Hi, the server-room crews keep asking us for a short duplex multimode patch cord with LC plugs on both ends, to link a transceiver to a panel or to another transceiver. The installed fibre is 50/125, so ours has to match. They swap cords from the aisle with the rack running: no tools, one finger, 20 N at most to release. Now and then a port pair is wired the wrong way round, so they must be able to swap the two sides on the spot and tell one leg from the other. Old cords get dragged back through the bundle and mustn't hook on the rest.

Reach is at least 1 m and at most 1.25 m tip to tip, and a cord should stay under 25 g. A 45 N tug straight back on one leg mustn't strain the glass or pull the plug out, damp rooms included. Loss is 0.5 dB at most per connection, and the tips must arrive clean. Ports are standard LC (IEC 61754-20), 4.69 mm square, in pairs at 6.25 mm pitch. The standard fixes the plug's face: 4.47 mm square and clear for 12.1 mm, catch faces 8.6 mm behind the nose, ferrule 1.249 mm across, its tip 10.4 mm ahead of the catch when free and 9.9 mm when mated, pressing with 5 to 6 N. Any plastic that enters the port must be V-0.

We'd make 300,000 a year and need to land under $4 each, labour included. We're a small moulding and metal-parts shop with a hand-assembly bench. The high-heat V-0 plastic we run won't fill walls under 1 mm, and we can't extrude.

The designer's answer:

**What reaches each plug**

A duplex cord has four plugs, so each plug piece is needed 1.2 million times a year. Three loads size a plug. A tug puts 45 N on the cord, and the ferrule's spring adds 5.4 N, so about 50 N must pass through the plug into the port without touching the glass. Mating pushes the ferrule back 0.5 mm against 5 to 6 N. Release bends a latch that the standard leaves very little room for.

**Loose plugs instead of a clipped pair**

A clip round both plugs would let them go in together. It would also have to be opened to swap the sides, and it is one more moulding. I leave the plugs separate, so either leg goes into either port. The price is two clicks instead of one. At 6.25 mm pitch, collar and boot, both 5.3 mm wide, leave 0.95 mm between neighbours.

The cord is bought zipcord with 3 mm legs: 50/125 fibre in a 0.9 mm buffer, aramid yarn and a PVC jacket. It weighs about 14 g. Legs of 4 mm would weigh 14 x (4/3)² = 25 g before any plug is fitted. Two shrunk bands, 11 mm long, stop the web from tearing where the legs part.

**A frame with half-millimetre walls**

The 4.47 mm frame must hold a spring 2.4 mm across and the body round it. A socket 3.5 mm square leaves side walls of 0.49 mm. The shop's high-heat plastic needs 1 mm, which would leave 2.47 mm inside: room for the spring and nothing else. Housing, rear body and collar are therefore V-0 polyamide 6, which fills these walls. It softens when damp, and that governs the latch.

**A ferrule that floats when mated**

The ferrule is a bought zirconia part. Its 0.127 mm bore lets the 0.125 mm glass sit at most 0.001 mm off centre, small against a 50 micrometre core. It is pressed into a brass hub whose 60 degree cone seats in the housing. Once pushed back, the hub has 0.15 mm of room to each side. The frame has only (4.69 - 4.47)/2 = 0.11 mm in its port, so the frame doesn't steer the ferrule. A square flange stops the hub from spinning.

The spring is 0.35 mm stainless wire with 10 active coils, 1.5 N/mm, 9.4 mm free and 6.3 mm fitted. At 0.5 mm back it gives (3.1 + 0.5) x 1.5 = 5.4 N. The hub can travel 1.2 mm before it meets the rear body. The spring is then 5.1 mm long, and about 12 turns would be solid at 4.2 mm.

**A latch that bends, and a trigger that covers it**

The latch is rooted near the nose and rises rearward. Its leaf is about 0.8 mm thick and 3.3 mm wide. A thicker leaf would hold more, but its stiffness grows with the cube of its thickness and its strain rises too. The slot under the leaf starts 3.2 mm behind the nose, to give it length to bend. The heel comes down 2.2 mm onto the plug's top, which stops it. I estimate that the ears then drop 1.1 mm, with 3.5 % strain in tension and 4.1 % in compression at the root. Dry polyamide 6 yields near 4 %, so the latch must be cycled dry, and its slot lengthened if it takes a set.

A bare latch points rearward and would hook other cords as the plug is dragged back. A trigger on the collar therefore slopes up and forward over it, ending 1.4 mm ahead of the latch's end. Its arm is about 0.5 mm thick, and four grooves give the finger grip. It sits on its own collar because its root lies 18.6 mm behind the nose, and the housing ends at 11.3 mm.

**Keeping the pull off the glass**

The yarn takes the pull. It is crimped by an aluminium sleeve onto a ridged brass post, and the post is moulded into the rear body. Two barbs then carry the load into windows in the housing. They bear on 2 x 1.55 x 0.44 = 1.36 mm², so 50 N gives 37 MPa. Damp polyamide 6 yields at roughly 40, so the snap must be pulled damp too, and its barbs widened if they give. Gluing the halves was the alternative, but glue beside a sliding hub is a risk on a hand bench. Two slits let the housing's sides spread 0.44 mm as the barbs pass, once, at an estimated 3.5 % strain.

The sleeve's tail also crimps the jacket, onto a stem of the post. The stem's 1.45 mm bore keeps that crimp off the buffer, which must slide.

**Bending, dust and telling the legs apart**

A soft boot spreads the bend behind the crimp. Its slots, 0.35 mm wide, come in four rows, two for each plane. Each row closes after about 0.35/2.3 rad, or 9 degrees, so the boot yields about 18 degrees in either plane before it stiffens.

A dust cap over the frame would find only 1.3 mm free ahead of the latch's root. The cap instead grips 2 mm of the ferrule, reaches into the nose round it, and stays 0.4 mm clear of the polished tip. A soft marker on each leg has a flat flank for a letter. Unprinted, four alike would tell nothing, so they are moulded in two colours: yellow for both ends of one leg, blue for both ends of the other.

**Processes for 1.2 million plugs**

- The housing mould parts left and right, so the latch is a plain side outline and the windows open sideways. Pins from both ends form the bores. The gate sits in a dimple 0.2 mm deep, below the face that slides in the port.
- The rear body is moulded over the post. The collar is moulded on one pin. The boot is thermoplastic elastomer, with blades in the mould halves that leave its slots.
- Cap (LDPE) and marker (elastomer) come from plain two-plate moulds, the marker's with a change of colour between yellow and blue. Extruding the marker isn't open to us.
- The hub is cold-headed from wire, pierced, reamed and nickel plated. Turning its 1.6 mm barrel from 3.2 mm bar would cut away three quarters of the section, so cost decides this one.
- The post has rings and grooves that heading can't form, so it is turned.
- The sleeve is cut from drawn tube and the guide tube from bought PTFE tubing. The spring is coiled.
- Ferrules, zipcord and shrink tubing are bought.

**Order on the bench**

1. Shrink on the bands and split the web up to them. Thread marker, boot, shrink tube, sleeve and collar onto each leg, then strip its end. Both ends of a leg get the same colour of marker; a mix-up shows when the loss is measured, as no light reaches the plug of the same colour.
2. Thread on the rear body with its post, then the spring.
3. Press ferrule and guide tube into the hub, and glue in the fibre.
4. Snap on the housing. It accepts the rear body upside down too, so the fixture must set which way up it goes.
5. Seat the collar, spread the yarn over the post, and crimp yarn and jacket.
6. Shrink the tube, then push boot and marker home. Polish, measure the loss, wipe and inspect each tip, and cap.

**Check against the brief**

- Port, pitch and fibre: met, except that the trigger's tip reaches 0.5 mm into the 12.1 mm to be kept clear, and about 1.4 mm when pressed. It must be shortened, or shown to fit every port's latch slot. The face otherwise follows the standard, and nothing on a plug but the marker is wider than 5.3 mm. A marker reaches 3.65 mm to one side, so two turned toward each other touch; they are soft and can be turned.
- Ferrule force: met at nominal sizes, 5.4 N. A spring 8 % weak would fall just under 5 N, so each lot is to be tested.
- Release without tools, under 20 N: to be tested. I estimate about 10 N at the finger. Whether a drop of 1.1 mm clears every port's lip also needs a trial fit.
- Swapping sides: met, as the plugs are separate and alike.
- Telling the legs apart: met. One leg has yellow markers at both its ends and the other has blue, which costs a colour change and a second bin on the bench.
- Not snagging: to be tested. The latch's end is covered, but the square rear faces of its ears, the collar's rear corners and the marker's rear edge stay exposed. The latch's stop will add an edge above the collar, so the cord has to be dragged through a bundle with the stop in place.
- Length: met, about 1.1 m tip to tip, within 1 to 1.25 m.
- Mass: met, under 25 g at about 20 g, of which 14 g is cord.
- 45 N tug: missed in a port without a roof, to be tested in the others, and the weakest point. Where the port's roof holds the ears down, I estimate that a damp latch bears 51 to 58 N, depending on the lip's height, against 50 N. In a port without a roof it could ride out from about 15 N, which misses the target. The rear body must get a stop that keeps the latch's end from rising, as a roof would. Only about 0.1 mm is free between the latch's end and the trigger, so the stop may take room from the trigger. Where it fits and what it holds have to be worked out, and then it has to be pulled damp in a roofless port. That pull must also show that the yarn doesn't slip in its crimp and load the glass.
- Loss of 0.5 dB: to be tested on every cord.
- Clean tips: met for dust while the caps are on, as the widest bore, 1.235 mm, still grips the 1.249 mm ferrule. Each tip must be wiped and inspected before capping. Nothing seals against water, and the housing's upper slit stays open.
- V-0: met for the PTFE guide tube. Housing, rear body and collar are of a V-0 grade, but its rating must be shown to hold at the rear body's thinnest wall, about 0.33 mm. The fibre's buffer and the epoxy also enter the port, and their ratings are still to be confirmed.
- 300,000 a year under $4: not costed. Before release it needs quotes and a timed run of whole cords on the bench. The headed hub, cut tubes, snap joint and lack of a clip serve it.

I haven't yet put the latch's stop into the model that follows, and I won't release the cord without it.

design.py (build123d, millimetres) builds the pieces and their assembly, and ends with product, the parts list, where each made piece names the folder of its shop programs. Its other words: bodies: what moves as one, the first standing still; joins: how the copies of a body hold; joints: a tree, each at 0 in the pose drawn; holds_by: the pair that keeps a setting, or hand, or load; loose: taken away before the rest moves; flexible: thin and springy; stops: copies that meet at the end of a range; followers: pushed along until they touch; springs: their two ends; cables: drawn only; order: each copy with the way it comes from, and how far; show: about six seconds of the product at work; stands: false if it is held, hung or bolted down; mounted: what a wall, door or bench holds; set: formed after fitting; limbs: a latch, tab or flap that bends as part of its piece; yearly: how many are made in a year; spec: the ratings, loads, sizes and flows of such a product; tools: tool points with their payload; tolerances: datums, sizes and fits that matter, by piece.

FILE: design.py
from math import cos, radians, sin, sqrt, tan

from build123d import *


# In every piece of a plug, x runs rearward from the housing's nose and z toward the latch.

# LC plug face, IEC 61754-20
FRAME, FRAME_R, FRAME_CLEAR = 4.47, 0.4, 12.1
NOSE_BORE, NOSE_DEPTH = 3.1, 3.4
CATCH, EAR_W, EAR_TOP = 8.6, 4.3, 5.05
ROOT_W, ROOT_TOP, LEVER_W = 3.3, 3.4, 2.3
FERRULE_D, FERRULE_BORE, FERRULE_L, FERRULE_FREE = 1.249, 0.127, 6.4, 4.95
TIP, MATED = CATCH - 10.4, 0.5
TIP_FLAT, TIP_CHAMFER = 0.8, 0.4  # the polished dome of R7 to R25 is drawn flat
FUNNEL_D, FUNNEL_L, LEAD = 0.9, 0.7, 0.1  # the fibre's way into the ferrule, and the chamfer at the mouths of small bores

# Hub, guide tube and spring
HUB_X, HUB_NOSE_D, HUB_CONE, FLANGE_AF, FLANGE_D = TIP + FERRULE_FREE, 1.8, 30, 2.5, 3.2
FLANGE_END, HUB_END, STROKE = 4.9, 8.0, 1.2
FLOAT = 0.15  # the mated hub's room to each side, more than the frame has in its port
BARREL_D, HUB_BORE, FERRULE_SEAT, GUIDE_SEAT = 1.6, 1.0, 1.24, 1.25
GUIDE_X, GUIDE_L, GUIDE_D, GUIDE_BORE = 6.0, 9, 1.3, 1.05
# 1.5 N/mm: the ferrule presses with 4.7 N at rest, and with 5 to 6 N from 0.2 to 0.8 back
SPRING_D, SPRING_WIRE, SPRING_COILS, SPRING_FITTED, SPRING_FREE = 2.4, 0.35, 10, 6.3, 9.4

# Housing
HOUSING_L, NOSE_EDGE, SEAM = 11.3, 0.3, 0.15  # the seam is the snap's overtravel
WINDOW_X, WINDOW_L, WINDOW_H, WINDOW_R, SLIT_X, SLIT_W = 8.0, 1.1, 1.7, 0.15, 3.9, 1.0
GATE_X, GATE_D, DIMPLE_D, DIMPLE_DEPTH = 5.0, 0.6, 1.4, 0.2
SOCKET_X, SOCKET, SOCKET_R, THROAT_D = 5.8, 3.5, 0.9, 2.15
DRAFT, PLAY = 0.5, 0.15  # the play is that across a moulded fit

# Latch, as (x, z) from the side: root and leaf, lever with its hook, and ears
ROOT_X, LEVER_END, HOOK_TOP = 1.3, 13.0, 6.55
THROAT, UNDER_BEND, LEAF_UNDER, LEAF_BEND, LEAF_END = (3.2, 2.55), (4.45, 2.55), (6.4, 3.3), (4.3, ROOT_TOP), (6.7, 4.2)
KNEE, LEVER_UNDER, HEEL = (7.1, 5.0), (CATCH, 3.8), (11.2, 4.4)
HOOK = [(12.1, 5.05), (LEVER_END, 5.05), (LEVER_END, HOOK_TOP), (12.15, HOOK_TOP), (12.05, 6.05)]
EAR = [(6.6, 3.85), (CATCH, 4.0), (CATCH, EAR_TOP), (7.8, EAR_TOP)]
LATCH_PIVOT, LATCH_TURN = (3.7, 0, 3), 16.3  # about its root; as the leaf curves, the ears come down to 4.0

# Rear body
SHOULDER, LUG_OUT, LUG_H = 13.6, 0.35, 0.7
SPIGOT_X, SEAT_X = FLANGE_END + STROKE, FLANGE_END + SPRING_FITTED
POCKET_D, BARB, BARB_LAND, NECK, NECK_R, NECK_END = 2.6, 0.5, 0.6, 3.8, 1.2, 18.4
TONGUE_X, TONGUE_W, TONGUE_T = SLIT_X + 0.5, 0.75, 0.6

# Collar, and its trigger as (x, z) from the side
COLLAR, COLLAR_R, COLLAR_END, COLLAR_EDGE = 5.3, 0.6, 19.0, 0.12
TRIGGER_W = LEVER_W  # it follows the lever into the port's slot
PAD = [(18.85, COLLAR / 2), (18.55, 3.7), (17.6, 4.8), (16.3, 5.65), (14.8, 6.7), (13.6, 7.2), (11.9, 7.25)]
BELLY = [(11.9, 6.65), (12.6, 6.7), (13.15, 6.45), (13.7, 5.65), (14.4, 5.1), (15.3, 5.2), (16.2, 5.1), (17.35, 4.4), (18.15, 3.5), (18.35, COLLAR / 2)]
TRIGGER_TIP = (11.6, 6.95)
GROOVES, GROOVE_R = (0.53, 0.61, 0.68, 0.77), 0.16  # as shares of the pad's length
TRIGGER_PIVOT, TRIGGER_TURN = (18.6, 0, 2.8), 17.4  # about its root
COLLAR_HOLE = 3.2

# Crimp post, crimp sleeve, yarn and shrink tube
POST_X, POST_END, POST_D, PASSAGE_D = SEAT_X, 27.5, 2.4, 1.45
STEM_D, STEM_TIP_D, STEM_LEAD = 2.1, 1.9, 0.3
ANCHOR_X, ANCHOR_L = 12.4, 1.2
RIDGES, RIDGE_D, RIDGE_L, RIDGE_PITCH, RIDGE_END = 3, 2.9, 0.6, 1.4, 23.6
SLEEVE_D, SLEEVE_BORE, SLEEVE_END = 4.0, 3.2, POST_END
CRIMP_X, CRIMP_BORE, DENT_BORE, CRIMP_LEAD = 19.9, 3.0, 2.7, 0.3  # leaves 0.46 mm2 over the ridges for 0.44 mm2 of aramid
JACKET_X, TAIL_BORE = 24.4, 2.8  # the second crimp squeezes jacket and yarn from 0.5 to 0.35 on the post's stem
SHRINK_END, SHRINK_WALL = 39.0, 0.2

# Boot: (x, diameter) along its outside, and the rows of slots
BOOT_END = 45.8
BOOT_ROWS = [(COLLAR_END, 5.3), (27, 5.2), (36.5, 4.65), (BOOT_END, 4.0)]
SLOT_X, SLOT_PAIR, SLOT_PITCH, SLOT_W, BRIDGE = 36.1, 1.45, 4.0, 0.35, 1.1
BOOT_GRIP, BOOT_LEAD, BOOT_PLAY = 0.3, 0.5, 0.1

# Dust cap
CAP_X, CAP_D, CAP_FLANGE_D, CAP_FLANGE_L = -3.15, 2.9, 4.0, 0.8
CAP_R, CAP_DIMPLE_D, CAP_DIMPLE = 0.25, 1.6, 0.1
CAP_BORE, CAP_GRIP_L, CAP_MOUTH, CAP_ROOM_D, CAP_ROOM = 1.2, 2.0, 1.5, 1.0, 0.4
CAP_SCATTER = 0.035  # the widest bore still grips the ferrule

# Cord, markers and bands
CORD_D, CORD_PITCH = 3.0, 3.1
MARKER_X, MARKER_L, MARKER_H, MARKER_WALL, MARKER_OFF = BOOT_END + 0.2, 3.5, 6.2, 0.7, 0.55
FOLD_AT, FOLD_R = (2.45, -1.6), 0.8
BAND_L, BAND_WALL = 11, 0.35
JACKET_END = MARKER_X + MARKER_L
BUFFER_D, GLASS_D, JACKET_BORE = 0.9, 0.125, 1.1
GRIP, SHRUNK = 0.25, 0.05  # how tight soft sleeves and shrunk tubes sit on the jacket


def place(x, y, z, heading, pitch, roll):
    return Pos(x, y, z) * Rot(0, 0, heading) * Rot(0, pitch, 0) * Rot(roll, 0, 0)


PLUGS = [place(-30.2, -104.2, 7.2, 20, 3.5, 135), place(-33.4, -94.2, 8.9, 13, 7, 146),
         place(71.5, -90.8, 6.4, 173.5, -1.5, -96), place(73.5, -79.5, 6.7, 180, 0, -90)]
BOOT_TURNS = (10, -45, 160, 155)
MARKER_TURNS = [Rot(28, 0, 0), Rot(-56, 0, 0), Rot(140, 0, 180), Rot(85, 0, 180)]
BANDS = [place(74.2, 23.0, 7.6, -77, -5, 14), place(-76.5, -16.7, 10.0, -75, -1, -9)]
# The joined pair from band to band: (angle round the coil, radius, height, outward lean)
COIL = [(50, 81.7, 4.3, -4), (75, 80.0, 3.2, 5), (100, 76.4, 3.0, 18), (125, 75.0, 3.2, 14), (150, 76.9, 3.0, 2),
        (175, 80.0, 3.2, -4), (200, 80.6, 3.1, -1), (225, 80.2, 3.1, 7), (250, 78.0, 3.0, 6), (275, 76.7, 3.0, 21),
        (300, 75.6, 3.1, 10), (325, 76.0, 3.2, 7), (350, 78.5, 3.1, 3), (375, 81.2, 3.4, 0), (400, 84.3, 3.1, -1),
        (425, 84.4, 3.1, -3), (450, 83.2, 3.1, -1), (475, 82.0, 4.3, 0), (500, 80.9, 6.9, 1), (520, 80.1, 8.8, 4)]
# The split legs from band to plug: (angle, radius, height)
LEGS = [[(360, 78.3, 7.9), (340, 80.5, 6.8), (320, 83.5, 5.2), (300, 83.8, 3.5)],
        [(360, 77.7, 10.9), (340, 80.3, 10.7), (320, 80.4, 5.9), (300, 81.3, 1.7)],
        [(200, 78.7, 8.6), (220, 79.5, 8.3), (240, 79.6, 7.9), (260, 81.3, 6.3)],
        [(200, 78.1, 11.7), (220, 78.9, 11.7), (240, 79.3, 10.9), (260, 78.8, 8.9)]]


def spot(at, x, y=0, z=0):
    """A point of a plug or band, in the product's frame."""
    return (at * Pos(x, y, z)).position


def way(at, x, y=0, z=0):
    """A direction of a plug or band, in the product's frame."""
    return spot(at, x, y, z) - at.position


def polar(angle, radius, height):
    return Vector(radius * cos(radians(angle)), radius * sin(radians(angle)), height)


def near(sketch, *spots):
    """The sketch's corners at these spots."""
    return [sketch.vertices().sort_by_distance(s)[0] for s in spots]


def turned(*corners):
    """A round shape along x, from the corners (x, diameter) of its half section."""
    with BuildPart() as part:
        with BuildSketch():
            Polygon(*[(x, d / 2) for x, d in corners], align=None)
        revolve(axis=Axis.X)
    return part.part


def ring(x0, x1, d, bore=0):
    """A round bar or tube along x."""
    return turned((x0, bore), (x0, d), (x1, d), (x1, bore))


def hub_cone():
    """The cone on the hub's nose, which is also its seat in the housing."""
    wide = HUB_NOSE_D + 2 * (SOCKET_X - HUB_X) * tan(radians(HUB_CONE))
    return turned((HUB_X, 0), (HUB_X, HUB_NOSE_D), (SOCKET_X, wide), (SOCKET_X, 0))


def nose_bore():
    with BuildPart() as room:
        with BuildSketch(Plane.YZ):
            Circle(NOSE_BORE / 2)
        extrude(amount=NOSE_DEPTH, taper=DRAFT)
    return room.part


def socket():
    """The housing's room behind the nose bore: throat, seat, a square that keys the hub, and the rear body's socket"""
    with BuildPart() as room:
        with BuildSketch(Plane.YZ.offset(NOSE_DEPTH)):
            RectangleRounded(FLANGE_AF + 2 * FLOAT, FLANGE_AF + 2 * FLOAT, FRAME_R)
        extrude(amount=SOCKET_X - NOSE_DEPTH)
        add(hub_cone(), mode=Mode.INTERSECT)
        add(ring(NOSE_DEPTH, SOCKET_X, THROAT_D))
        with BuildSketch(Plane.YZ.offset(HOUSING_L)):
            RectangleRounded(SOCKET, SOCKET, SOCKET_R)
        extrude(amount=SOCKET_X - HOUSING_L, taper=DRAFT)
        # Two slits let the sides spread over the barbs with under 4 % of strain
        with BuildSketch() as slit, Locations(((SLIT_X + HOUSING_L) / 2, 0)):
            Trapezoid(SLIT_W, HOUSING_L - SLIT_X, 90 - DRAFT, rotation=90)
            fillet(slit.vertices().sort_by(Axis.X)[:2], 0.4)
        extrude(amount=FRAME / 2, both=True)
    return room.part


def make_housing():
    top = FRAME / 2
    with BuildPart() as housing:
        with BuildSketch(Plane.YZ):
            RectangleRounded(FRAME, FRAME, FRAME_R)
        extrude(amount=HOUSING_L)
        fillet(housing.faces().sort_by(Axis.X)[0].edges(), NOSE_EDGE)
        # Latch: root and leaf, the narrower lever with its hook, and the ears that catch in the port
        with BuildSketch(Plane.XZ) as leaf:
            Polygon((ROOT_X, top), (THROAT[0], top), THROAT, UNDER_BEND, LEAF_UNDER, LEVER_UNDER, (CATCH, LEVER_UNDER[1] + 0.8), LEAF_END, LEAF_BEND, (ROOT_X, ROOT_TOP), align=None)
            fillet(near(leaf, (ROOT_X, ROOT_TOP)), 0.2)
            fillet(near(leaf, THROAT), 0.3)
            fillet(near(leaf, UNDER_BEND, LEAF_UNDER, LEAF_BEND), 3)
        extrude(amount=ROOT_W / 2, both=True)
        with BuildSketch(Plane.XZ) as lever:
            Polygon(LEAF_BEND, LEAF_UNDER, LEVER_UNDER, HEEL, *HOOK, KNEE, LEAF_END, align=None)
            fillet(near(lever, *HOOK[1:4], KNEE), 0.3)
            fillet(near(lever, LEAF_END), 0.6)
        extrude(amount=LEVER_W / 2, both=True)
        with BuildSketch(Plane.XZ) as ears:
            Polygon(*EAR, align=None)
            fillet(near(ears, EAR[-1]), 0.6)
        extrude(amount=EAR_W / 2, both=True)
        add([nose_bore(), socket()], mode=Mode.SUBTRACT)
        with BuildSketch(Plane.XZ), Locations((WINDOW_X + WINDOW_L / 2, 0)):
            RectangleRounded(WINDOW_L, WINDOW_H, WINDOW_R)
        extrude(amount=top, both=True, mode=Mode.SUBTRACT)
        # A dimple in one side keeps the gate's stub under the face that slides in the port
        with BuildSketch(Plane.XZ.offset(top)), Locations((GATE_X, 0)):
            Circle(DIMPLE_D / 2)
        extrude(amount=-DIMPLE_DEPTH, mode=Mode.SUBTRACT)
        with BuildSketch(Plane.XZ.offset(top - DIMPLE_DEPTH)), Locations((GATE_X, 0)):
            Circle(GATE_D / 2)
        extrude(amount=DIMPLE_DEPTH / 2)
    return housing.part


def spring_pocket():
    """The spring's room in the rear body; its floor is the post's face"""
    floor = POCKET_D - 2 * (SEAT_X - SPIGOT_X) * tan(radians(DRAFT))
    return turned((SPIGOT_X, 0), (SPIGOT_X, POCKET_D), (SEAT_X, floor), (SEAT_X, 0))


def neck(size):
    """The collar's seat. Its lower corners are rounder, so that the collar only fits with its trigger over the latch"""
    with BuildPart() as seat:
        with BuildSketch(Plane.YZ.offset(SHOULDER)) as square:
            Rectangle(size, size)
            upper, lower = square.vertices().group_by(Axis.Y)[::-1]
            fillet(upper, FRAME_R)
            fillet(near(square, *lower), NECK_R)
        extrude(amount=NECK_END - SHOULDER, taper=DRAFT)
    return seat.part


def make_rear_body():
    side, face = (SOCKET - PLAY) / 2, HOUSING_L + SEAM
    with BuildPart() as body:
        with BuildSketch(Plane.YZ.offset(face)):
            RectangleRounded(FRAME, FRAME, FRAME_R)
        extrude(amount=SHOULDER - face)
        # Lugs before the collar
        with BuildSketch(Plane.YZ.offset(FRAME_CLEAR)), Locations((0, (LUG_H - FRAME) / 2)):
            RectangleRounded(FRAME + 2 * LUG_OUT, LUG_H, 0.15)
        extrude(amount=SHOULDER - FRAME_CLEAR)
        add(neck(NECK))
        # Spigot in the housing's socket
        with BuildSketch(Plane.YZ.offset(face)):
            RectangleRounded(2 * side, 2 * side, SOCKET_R)
        extrude(amount=SPIGOT_X - face, taper=DRAFT)
        # A tongue shuts the housing's lower slit against dirt
        with Locations((TONGUE_X, 0, (PLAY - FRAME) / 2)):
            Box(face - TONGUE_X, TONGUE_W, TONGUE_T, align=(Align.MIN, Align.CENTER, Align.MIN))
        # Barbs in the housing's windows
        rear = WINDOW_X + WINDOW_L
        barb = [(WINDOW_X + PLAY / 2, side - 0.05), (rear - BARB_LAND, side + BARB), (rear, side + BARB)]
        with BuildSketch():
            Polygon(*barb, *[(x, -y) for x, y in barb[::-1]], align=None)
        extrude(amount=(WINDOW_H - PLAY) / 2, both=True)
        add([spring_pocket(), post_outside()], mode=Mode.SUBTRACT)
    return body.part


def post_outside():
    """A shank with a knurled ring that anchors it in the plastic, ridges that hold the yarn, and a stem inside the jacket."""
    with BuildPart() as post:
        add([ring(POST_X, RIDGE_END, POST_D), ring(ANCHOR_X, ANCHOR_X + ANCHOR_L, RIDGE_D)])
        add(turned((RIDGE_END, 0), (RIDGE_END, STEM_D), (POST_END - STEM_LEAD, STEM_D), (POST_END, STEM_TIP_D), (POST_END, 0)))
        with Locations(*[(-k * RIDGE_PITCH, 0) for k in range(RIDGES)]):
            add(ring(RIDGE_END - RIDGE_L, RIDGE_END, RIDGE_D))
    return post.part


def make_crimp_post():
    with BuildPart() as post:
        add(post_outside())
        add(ring(POST_X, POST_END, PASSAGE_D), mode=Mode.SUBTRACT)
        add(turned((POST_X, 0), (POST_X, PASSAGE_D + 2 * LEAD), (POST_X + LEAD, PASSAGE_D), (POST_X + LEAD, 0)), mode=Mode.SUBTRACT)
    return post.part


def collar_pocket():
    """The collar's seat on the neck, and the hole for the post"""
    return neck(NECK + PLAY) + ring(NECK_END, COLLAR_END, COLLAR_HOLE)


def make_collar():
    with BuildPart() as collar:
        with BuildSketch(Plane.YZ.offset(SHOULDER)):
            RectangleRounded(COLLAR, COLLAR, COLLAR_R)
        extrude(amount=COLLAR_END - SHOULDER)
        chamfer(collar.edges().filter_by(Plane.YZ), COLLAR_EDGE)
        # Trigger: a thin root, a grooved pad with a belly under it, and a tip over the latch's hook
        with BuildSketch(Plane.XZ):
            with BuildLine():
                pad = Spline(*PAD)
                ThreePointArc(PAD[-1], TRIGGER_TIP, BELLY[0])
                Spline(*BELLY)
                Line(BELLY[-1], PAD[0])
            make_face()
            with Locations(*[pad @ along for along in GROOVES]):
                Circle(GROOVE_R, mode=Mode.SUBTRACT)
        extrude(amount=TRIGGER_W / 2, both=True)
        add(collar_pocket(), mode=Mode.SUBTRACT)
    return collar.part


def boot_bore():
    """A lead-in, a seat that is stretched over the crimp sleeve, then clear of the shrink tube and of the jacket"""
    seat, tube, lip = SLEEVE_D - BOOT_GRIP, CORD_D + 2 * SHRINK_WALL + BOOT_PLAY, CORD_D + BOOT_PLAY
    return turned((COLLAR_END, 0), (COLLAR_END, seat + BOOT_LEAD), (COLLAR_END + BOOT_LEAD, seat), (SLEEVE_END, seat), (SHRINK_END, tube),
                  (SHRINK_END + BOOT_LEAD, lip + BOOT_PLAY), (BOOT_END, lip), (BOOT_END, 0))


def make_boot():
    with BuildPart() as boot:
        with BuildSketch():
            with BuildLine():
                outside = Spline(*[(x, d / 2) for x, d in BOOT_ROWS])
                Polyline(outside @ 1, (BOOT_END, 0), (COLLAR_END, 0), outside @ 0)
            make_face()
        revolve(axis=Axis.X)
        add(boot_bore(), mode=Mode.SUBTRACT)
        # Four rows of two slots, each row a quarter turn from the last
        for row in range(4):
            with BuildSketch(Plane.YZ.offset(SLOT_X + row // 2 * SLOT_PITCH + row % 2 * SLOT_PAIR)):
                Circle(COLLAR)
                Rectangle(3 * COLLAR, BRIDGE, rotation=90 * row, mode=Mode.SUBTRACT)
            extrude(amount=SLOT_W / 2, both=True, mode=Mode.SUBTRACT)
    return boot.part


def make_dust_cap():
    """It hugs the ferrule and seats on its chamfer, clear of the polished tip; it is short enough to follow the ferrule to its stop."""
    floor, mouth = TIP - CAP_ROOM, NOSE_DEPTH - STROKE
    seat = [(TIP + TIP_CHAMFER * (d - TIP_FLAT) / (FERRULE_D - TIP_FLAT), d) for d in (CAP_ROOM_D, CAP_BORE)]
    with BuildPart() as cap:
        add(ring(CAP_X, CAP_X + CAP_FLANGE_L, CAP_FLANGE_D))
        add(ring(CAP_X + CAP_FLANGE_L, mouth, CAP_D))
        fillet(cap.edges().filter_by(GeomType.CIRCLE).sort_by(Axis.X)[:-1], CAP_R)
        add(ring(CAP_X, CAP_X + CAP_DIMPLE, CAP_DIMPLE_D), mode=Mode.SUBTRACT)
        add(turned((floor, 0), (floor, CAP_ROOM_D), *seat, (TIP + TIP_CHAMFER + CAP_GRIP_L, CAP_BORE), (mouth, CAP_MOUTH), (mouth, 0)), mode=Mode.SUBTRACT)
    return cap.part


def make_ferrule():
    rear = TIP + FERRULE_L
    return turned((TIP, FERRULE_BORE), (TIP, TIP_FLAT), (TIP + TIP_CHAMFER, FERRULE_D), (rear - LEAD, FERRULE_D), (rear, FERRULE_D - LEAD),
                  (rear, FUNNEL_D), (rear - FUNNEL_L, FERRULE_BORE))


def make_hub():
    with BuildPart() as hub:
        with BuildSketch(Plane.YZ.offset(HUB_X)):
            Circle(FLANGE_D / 2)
            Rectangle(FLANGE_AF, FLANGE_AF, mode=Mode.INTERSECT)
        extrude(amount=FLANGE_END - HUB_X)
        add(hub_cone(), mode=Mode.INTERSECT)
        add(ring(FLANGE_END, HUB_END, BARREL_D))
        # Chamfered seats for ferrule and guide tube, and between them the bore in which the epoxy holds the buffer
        shoulder = TIP + FERRULE_L
        add(turned((HUB_X, 0), (HUB_X, FERRULE_SEAT + 2 * LEAD), (HUB_X + LEAD, FERRULE_SEAT), (shoulder, FERRULE_SEAT), (shoulder, HUB_BORE),
                   (GUIDE_X, HUB_BORE), (GUIDE_X, GUIDE_SEAT), (HUB_END - 2 * LEAD, GUIDE_SEAT), (HUB_END, GUIDE_SEAT + LEAD), (HUB_END, 0)), mode=Mode.SUBTRACT)
    return hub.part


def make_guide_tube():
    """It keeps the epoxy off the spring. Squeezed in the hub's tail, its bore runs flush into the hub's."""
    return ring(GUIDE_X, GUIDE_X + GUIDE_L, GUIDE_D, GUIDE_BORE)


def make_spring():
    with BuildPart() as spring:
        with BuildSketch():
            Circle(SPRING_D / 2)
            Circle(SPRING_D / 2 - SPRING_WIRE, mode=Mode.SUBTRACT)
        extrude(amount=SPRING_FITTED)
    return spring.part


def crimp():
    """The sleeve's bore as crimped on the yarn, as (x, diameter): tight on the post's ridges and dented between them."""
    corners, groove = [(CRIMP_X, CRIMP_BORE)], RIDGE_PITCH - RIDGE_L
    for k in range(RIDGES - 1, 0, -1):
        x = RIDGE_END - k * RIDGE_PITCH
        corners += [(x, CRIMP_BORE), (x + groove / 2, DENT_BORE), (x + groove, CRIMP_BORE)]
    return [*corners, (RIDGE_END, CRIMP_BORE)]

def sleeve_outside(bore):
    """The sleeve's wall keeps its section as it is crimped."""
    return sqrt(bore**2 + SLEEVE_D**2 - SLEEVE_BORE**2)


def make_crimp_sleeve():
    """One stepped die closes its barrel on the yarn and its tail on the jacket."""
    inside = [(COLLAR_END, SLEEVE_BORE), (CRIMP_X - CRIMP_LEAD, SLEEVE_BORE), *crimp(), (JACKET_X, TAIL_BORE), (SLEEVE_END, TAIL_BORE)]
    return turned(*inside, *[(x, sleeve_outside(d)) for x, d in inside[::-1]])

def make_shrink_tube():
    tail = sleeve_outside(TAIL_BORE)
    under = [(JACKET_X, tail), (SLEEVE_END, tail), (SLEEVE_END + 1, CORD_D), (SHRINK_END, CORD_D)]
    return turned(*[(x, d - SHRUNK) for x, d in under], *[(x, d + 2 * SHRINK_WALL) for x, d in under[::-1]])


def make_yarn():
    """The cord's aramid, fanned out of the jacket and laid over the post."""
    under = [(x, d - CRIMP_BORE + RIDGE_D) for x, d in crimp()]
    return turned(*crimp(), (JACKET_X, STEM_D + 0.3), (JACKET_X, STEM_D), *under[::-1])


def make_fibre():
    """One end of a fibre: bare glass through the ferrule, then the buffer, which runs on unbroken to the far plug"""
    buffer, end = TIP + FERRULE_L + 0.2, JACKET_END - STROKE
    return turned((TIP, 0), (TIP, GLASS_D), (buffer, GLASS_D), (buffer, BUFFER_D), (end, BUFFER_D), (end, 0))


def make_marker():
    """A soft oval sleeve; the fold in one flank keeps the leg pinched in the upper lobe."""
    width = CORD_D - GRIP + 2 * MARKER_WALL
    with BuildPart() as marker:
        for inset, mode in ((0, Mode.ADD), (MARKER_WALL, Mode.SUBTRACT)):
            with BuildSketch(Plane.YZ) as oval:
                with Locations((0, -MARKER_OFF)):
                    SlotOverall(MARKER_H - 2 * inset, width - 2 * inset, rotation=90)
                with Locations(FOLD_AT):
                    Circle(FOLD_R + inset, mode=Mode.SUBTRACT)
                fillet(oval.vertices().sort_by_distance(FOLD_AT)[:2], FOLD_R + 0.1 - inset)
            extrude(amount=MARKER_L / 2, both=True, mode=mode)
    return marker.part


def make_band():
    with BuildPart() as band:
        with BuildSketch(Plane.YZ):
            SlotCenterToCenter(CORD_PITCH, CORD_D + 2 * BAND_WALL, rotation=90)
            SlotCenterToCenter(CORD_PITCH, CORD_D, rotation=90, mode=Mode.SUBTRACT)
        extrude(amount=BAND_L / 2, both=True)
    return band.part


def make_jacket_end():
    """The end of a leg, as crimped on the post's stem: jacket and yarn as one wall round the sliding buffer"""
    return turned((JACKET_X, STEM_D), (JACKET_X, TAIL_BORE), (SLEEVE_END, TAIL_BORE), (SLEEVE_END + 1, CORD_D), (JACKET_END, CORD_D),
                  (JACKET_END, JACKET_BORE), (POST_END + 1, JACKET_BORE), (POST_END, STEM_D))


def strand(upper):
    """One of the zipcord's two strands, from a left plug round the coil to a right plug: its points and directions."""
    side, half = (upper - 0.5) * CORD_PITCH, BAND_L / 2
    left, right = PLUGS[upper], PLUGS[2 + upper]
    pair = [polar(a, r + side * sin(radians(lean)), z + side * cos(radians(lean))) for a, r, z, lean in COIL]
    points = [spot(left, JACKET_END), *[polar(*row) for row in LEGS[upper][::-1]], spot(BANDS[0], half, 0, side), spot(BANDS[0], -half, 0, side),
              *pair, spot(BANDS[1], -half, 0, side), spot(BANDS[1], half, 0, side), *[polar(*row) for row in LEGS[2 + upper]], spot(right, JACKET_END)]
    path = Edge.make_spline(points, [way(left, 1), way(right, -1)], scale=False)
    return [["cord", point, path.tangent_at(point)] for point in points]


BEIGE, WHITE, ORANGE = "#e0d1b4 plastic", "#eeece8 plastic", "#f56030 plastic"
ZIPCORD = "zipcord 2 x 3.0 mm, 50/125 OM2 fibres in 0.9 mm buffer, aramid yarn, PVC jacket, cut to 1.1 m"
ENDS = list(enumerate(PLUGS, 1))


def marker_of(n):
    """Plugs 1 and 3 end one leg, with yellow markers; 2 and 4 end the other, with blue ones."""
    return f"{'Marker' if n % 2 else 'Blue marker'}-{(n + 1) // 2}"


def plug_order(n, at):
    """Marker, boot, shrink tube, sleeve and collar are threaded onto the leg first, and slid up once the housing is on"""
    front, rear = way(at, -1), way(at, 1)

    def put(name, side, travel):
        return {"put": [f"{name}-{n}"], "from": side, "travel": travel}

    return [
        {"group": f"rear-{n}", "steps": [{"put": [f"Crimp post-{n}"]}, {"put": [f"Rear body-{n}"], "in_place": "poured"}]},  # injection moulded over the post
        {"group": f"tip-{n}", "steps": [{"put": [f"Hub-{n}"]}, put("Ferrule", front, 3), put("Guide tube", rear, 3)]},
        # Fibre and yarn come with the cord, and are bared by stripping its jacket
        {"group": f"plug-{n}", "steps": [
            {"put": [f"Jacket end-{n}"]}, {"put": [f"Fibre-{n}"], "in_place": "threaded"},
            put("@rear", front, 28), put("Spring", front, 14), put("@tip", front, 18), put("Housing", front, 15),
            put("Collar", rear, 38), {"put": [f"Yarn-{n}"], "in_place": "opened"}, put("Crimp sleeve", rear, 32),
            put("Shrink tube", rear, 26), put("Boot", rear, 32), {"put": [marker_of(n)], "from": rear, "travel": 5}, put("Dust cap", front, 6)]},
        put("@plug", front, 50)]


if __name__ == "__main__":
    housing, rear_body, post, collar, boot, cap = make_housing(), make_rear_body(), make_crimp_post(), make_collar(), make_boot(), make_dust_cap()
    ferrule, hub, guide_tube, spring, fibre = make_ferrule(), make_hub(), make_guide_tube(), make_spring(), make_fibre()
    yarn, sleeve, shrink_tube, marker, band = make_yarn(), make_crimp_sleeve(), make_shrink_tube(), make_marker(), make_band()
    blue_marker = make_marker()
    jacket_end = make_jacket_end()
    assembly = Compound(children=[
        *[at * jacket_end for at in PLUGS],  # Jacket end
        *[at * band for at in BANDS],  # Band
        *[at * housing for at in PLUGS],  # Housing
        *[at * rear_body for at in PLUGS],  # Rear body
        *[at * post for at in PLUGS],  # Crimp post
        *[at * collar for at in PLUGS],  # Collar
        *[at * ferrule for at in PLUGS],  # Ferrule
        *[at * hub for at in PLUGS],  # Hub
        *[at * guide_tube for at in PLUGS],  # Guide tube
        *[at * fibre for at in PLUGS],  # Fibre
        *[at * Pos(FLANGE_END, 0, 0) * Rot(0, 90, 0) * spring for at in PLUGS],  # Spring
        *[at * yarn for at in PLUGS],  # Yarn
        *[at * sleeve for at in PLUGS],  # Crimp sleeve
        *[at * shrink_tube for at in PLUGS],  # Shrink tube
        *[at * Rot(turn, 0, 0) * boot for at, turn in zip(PLUGS, BOOT_TURNS)],  # Boot
        *[at * Pos(MARKER_X + MARKER_L / 2, 0, 0) * turn * marker for at, turn in zip(PLUGS[::2], MARKER_TURNS[::2])],  # Marker
        *[at * Pos(MARKER_X + MARKER_L / 2, 0, 0) * turn * blue_marker for at, turn in zip(PLUGS[1::2], MARKER_TURNS[1::2])],  # Blue marker
        *[at * cap for at in PLUGS],  # Dust cap
    ])

product = {
    "name": "LC duplex multimode patch cord",
    "yearly": 300000,
    "pieces": {
        # Jacket ends, fibres, yarn and cables are one bought cord
        "Jacket end": {"bought": "end of a leg of the " + ZIPCORD, "material": "PVC", "finish": ORANGE, "grams": 0.2},
        "Fibre": {"bought": "stripped end of the zipcord's 50/125 fibre", "material": "glass", "finish": "white plastic", "grams": 0.02, "flexible": True},
        "Yarn": {"bought": "fanned end of the zipcord's aramid yarn", "material": "fabric", "finish": "#e3c84a plastic", "grams": 0.01},
        "Band": {"bought": "heat-shrink tubing 6.4 mm 2:1, black", "material": "LDPE", "finish": "#303030 plastic", "grams": 0.06, "flexible": True},
        "Shrink tube": {"bought": "thin-wall heat-shrink tubing 4.8 mm 2:1, white", "material": "LDPE", "finish": WHITE, "grams": 0.03, "flexible": True},
        "Ferrule": {"bought": "LC zirconia ferrule 1.249 x 6.4, bore 0.127", "material": "ceramic", "finish": WHITE, "grams": 0.05},
        "Housing": {"folder": "housing", "material": "PA6 V0", "finish": BEIGE},
        "Rear body": {"folder": "rear_body", "material": "PA6 V0", "finish": BEIGE},
        "Collar": {"folder": "collar", "material": "PA6 V0", "finish": BEIGE},
        "Boot": {"folder": "boot", "material": "TPE", "finish": WHITE},
        "Dust cap": {"folder": "dust_cap", "material": "LDPE", "finish": WHITE},
        "Marker": {"folder": "marker", "material": "TPE", "finish": "#f2ab01 plastic"},
        "Blue marker": {"folder": "blue_marker", "material": "TPE", "finish": "#2460b0 plastic"},
        "Hub": {"folder": "hub", "material": "brass C260", "finish": "nickel"},
        "Crimp post": {"folder": "crimp_post", "material": "brass C360", "finish": "brass"},
        "Crimp sleeve": {"folder": "crimp_sleeve", "material": "aluminium 3003-H14", "finish": "aluminium", "set": True},  # annealed before it is crimped
        "Guide tube": {"folder": "guide_tube", "material": "PTFE", "finish": WHITE, "flexible": True},
        "Spring": {"folder": "spring", "material": "stainless steel 304", "finish": "stainless steel"}},
    "bodies": {"cord": ["Housing-1"],
               **{f"ferrule {n}": [f"{name}-{n}" for name in ("Ferrule", "Hub", "Guide tube", "Fibre")] for n, _ in ENDS},
               **{f"cap {n}": [f"Dust cap-{n}"] for n, _ in ENDS}},
    # The epoxy also fills the ferrule's bore, and the shrink tube grips by shrinking
    "joins": [[f"{a}-{n}", f"{b}-{n}", how] for n, _ in ENDS for a, b, how in (
                  ("Ferrule", "Hub", "press"), ("Guide tube", "Hub", "press"), ("Fibre", "Hub", "glue"),
                  ("Rear body", "Crimp post", "overmould"), ("Housing", "Rear body", "snap"),
                  ("Crimp sleeve", "Yarn", "crimp"), ("Yarn", "Crimp post", "crimp"),
                  ("Crimp sleeve", "Jacket end", "crimp"), ("Jacket end", "Crimp post", "crimp"),
                  ("Shrink tube", "Crimp sleeve", "press"), ("Shrink tube", "Jacket end", "press"),
                  ("Boot", "Crimp sleeve", "press"))]
             + [[marker_of(n), f"Jacket end-{n}", "press"] for n, _ in ENDS],
    "joints": [joint for n, at in ENDS for joint in (
        {"name": f"ferrule {n}", "type": "slide", "on": "cord", "moves": f"ferrule {n}", "at": spot(at, HUB_X), "axis": way(at, 1), "range": [0, STROKE]},
        {"name": f"cap {n}", "type": "slide", "on": f"ferrule {n}", "moves": f"cap {n}", "at": spot(at, 0), "axis": way(at, -1), "range": [0, 10],
         "loose": True, "holds_by": [f"Dust cap-{n}", f"Ferrule-{n}"]})],
    "stops": [{"joint": f"ferrule {n}", "at": end, "between": [f"Hub-{n}", f"{name}-{n}"]} for n, _ in ENDS for end, name in ((0, "Housing"), (STROKE, "Rear body"))]
             + [{"joint": f"latch {n}", "at": LATCH_TURN, "between": [f"latch {n}", f"Housing-{n}"]} for n, _ in ENDS],
    "limbs": [limb for n, at in ENDS for limb in (
        {"name": f"latch {n}", "of": f"Housing-{n}", "box": [[LATCH_PIVOT[0], -2.5, 2.4], [14, 2.5, 7]], "at": spot(at, *LATCH_PIVOT), "axis": way(at, 0, 1), "range": [0, LATCH_TURN]},
        {"name": f"trigger {n}", "of": f"Collar-{n}", "box": [[11, -2, TRIGGER_PIVOT[2]], [19, 2, 8]], "at": spot(at, *TRIGGER_PIVOT), "axis": way(at, 0, -1), "range": [0, TRIGGER_TURN]})],
    "followers": [{"joint": f"latch {n}", "between": [f"latch {n}", f"trigger {n}"], "toward": -1} for n, _ in ENDS],
    "springs": [{"copy": f"Spring-{n}", "from": [f"ferrule {n}", spot(at, FLANGE_END)], "to": ["cord", spot(at, SEAT_X)]} for n, at in ENDS],
    "cables": [{"d": CORD_D, "finish": ORANGE, "through": strand(upper)} for upper in (0, 1)],  # a thin web joins them between the bands
    "order": [{"put": ["Band-1", "Band-2"]}, *[step for n, at in ENDS for step in plug_order(n, at)]],
    "show": [{"move": {f"{name} {n}": to for n, _ in ENDS}, "seconds": 1}
             for name, to in (("cap", 10), ("ferrule", MATED), ("trigger", TRIGGER_TURN), ("trigger", 0), ("ferrule", 0), ("cap", 0))],
    "stands": False, "mounted": [f"Housing-{n}" for n, _ in ENDS],  # in service it hangs by its plugs
    "tolerances": {"Dust cap": {"features": [{"at": [TIP + TIP_CHAMFER + CAP_GRIP_L / 2, 0, 0], "d": CAP_BORE, "size": [-CAP_SCATTER, CAP_SCATTER]}]}},
    "spec": {"mates": [["Housing-4", "LC plug"]], "grams": 20,  # 6 in the pieces and 14 in the cables
             "swap": {"pull": way(PLUGS[3], 1), "grip": "Collar-4", "release": "trigger 4", "tools": False},
             "work": [{"drive": "trigger 4", "by": "finger", "out": "latch 4", "travel": LATCH_TURN}],
             "loads": [{"on": "Crimp sleeve-4", "newtons": 50, "way": way(PLUGS[3], 1)}]},
}
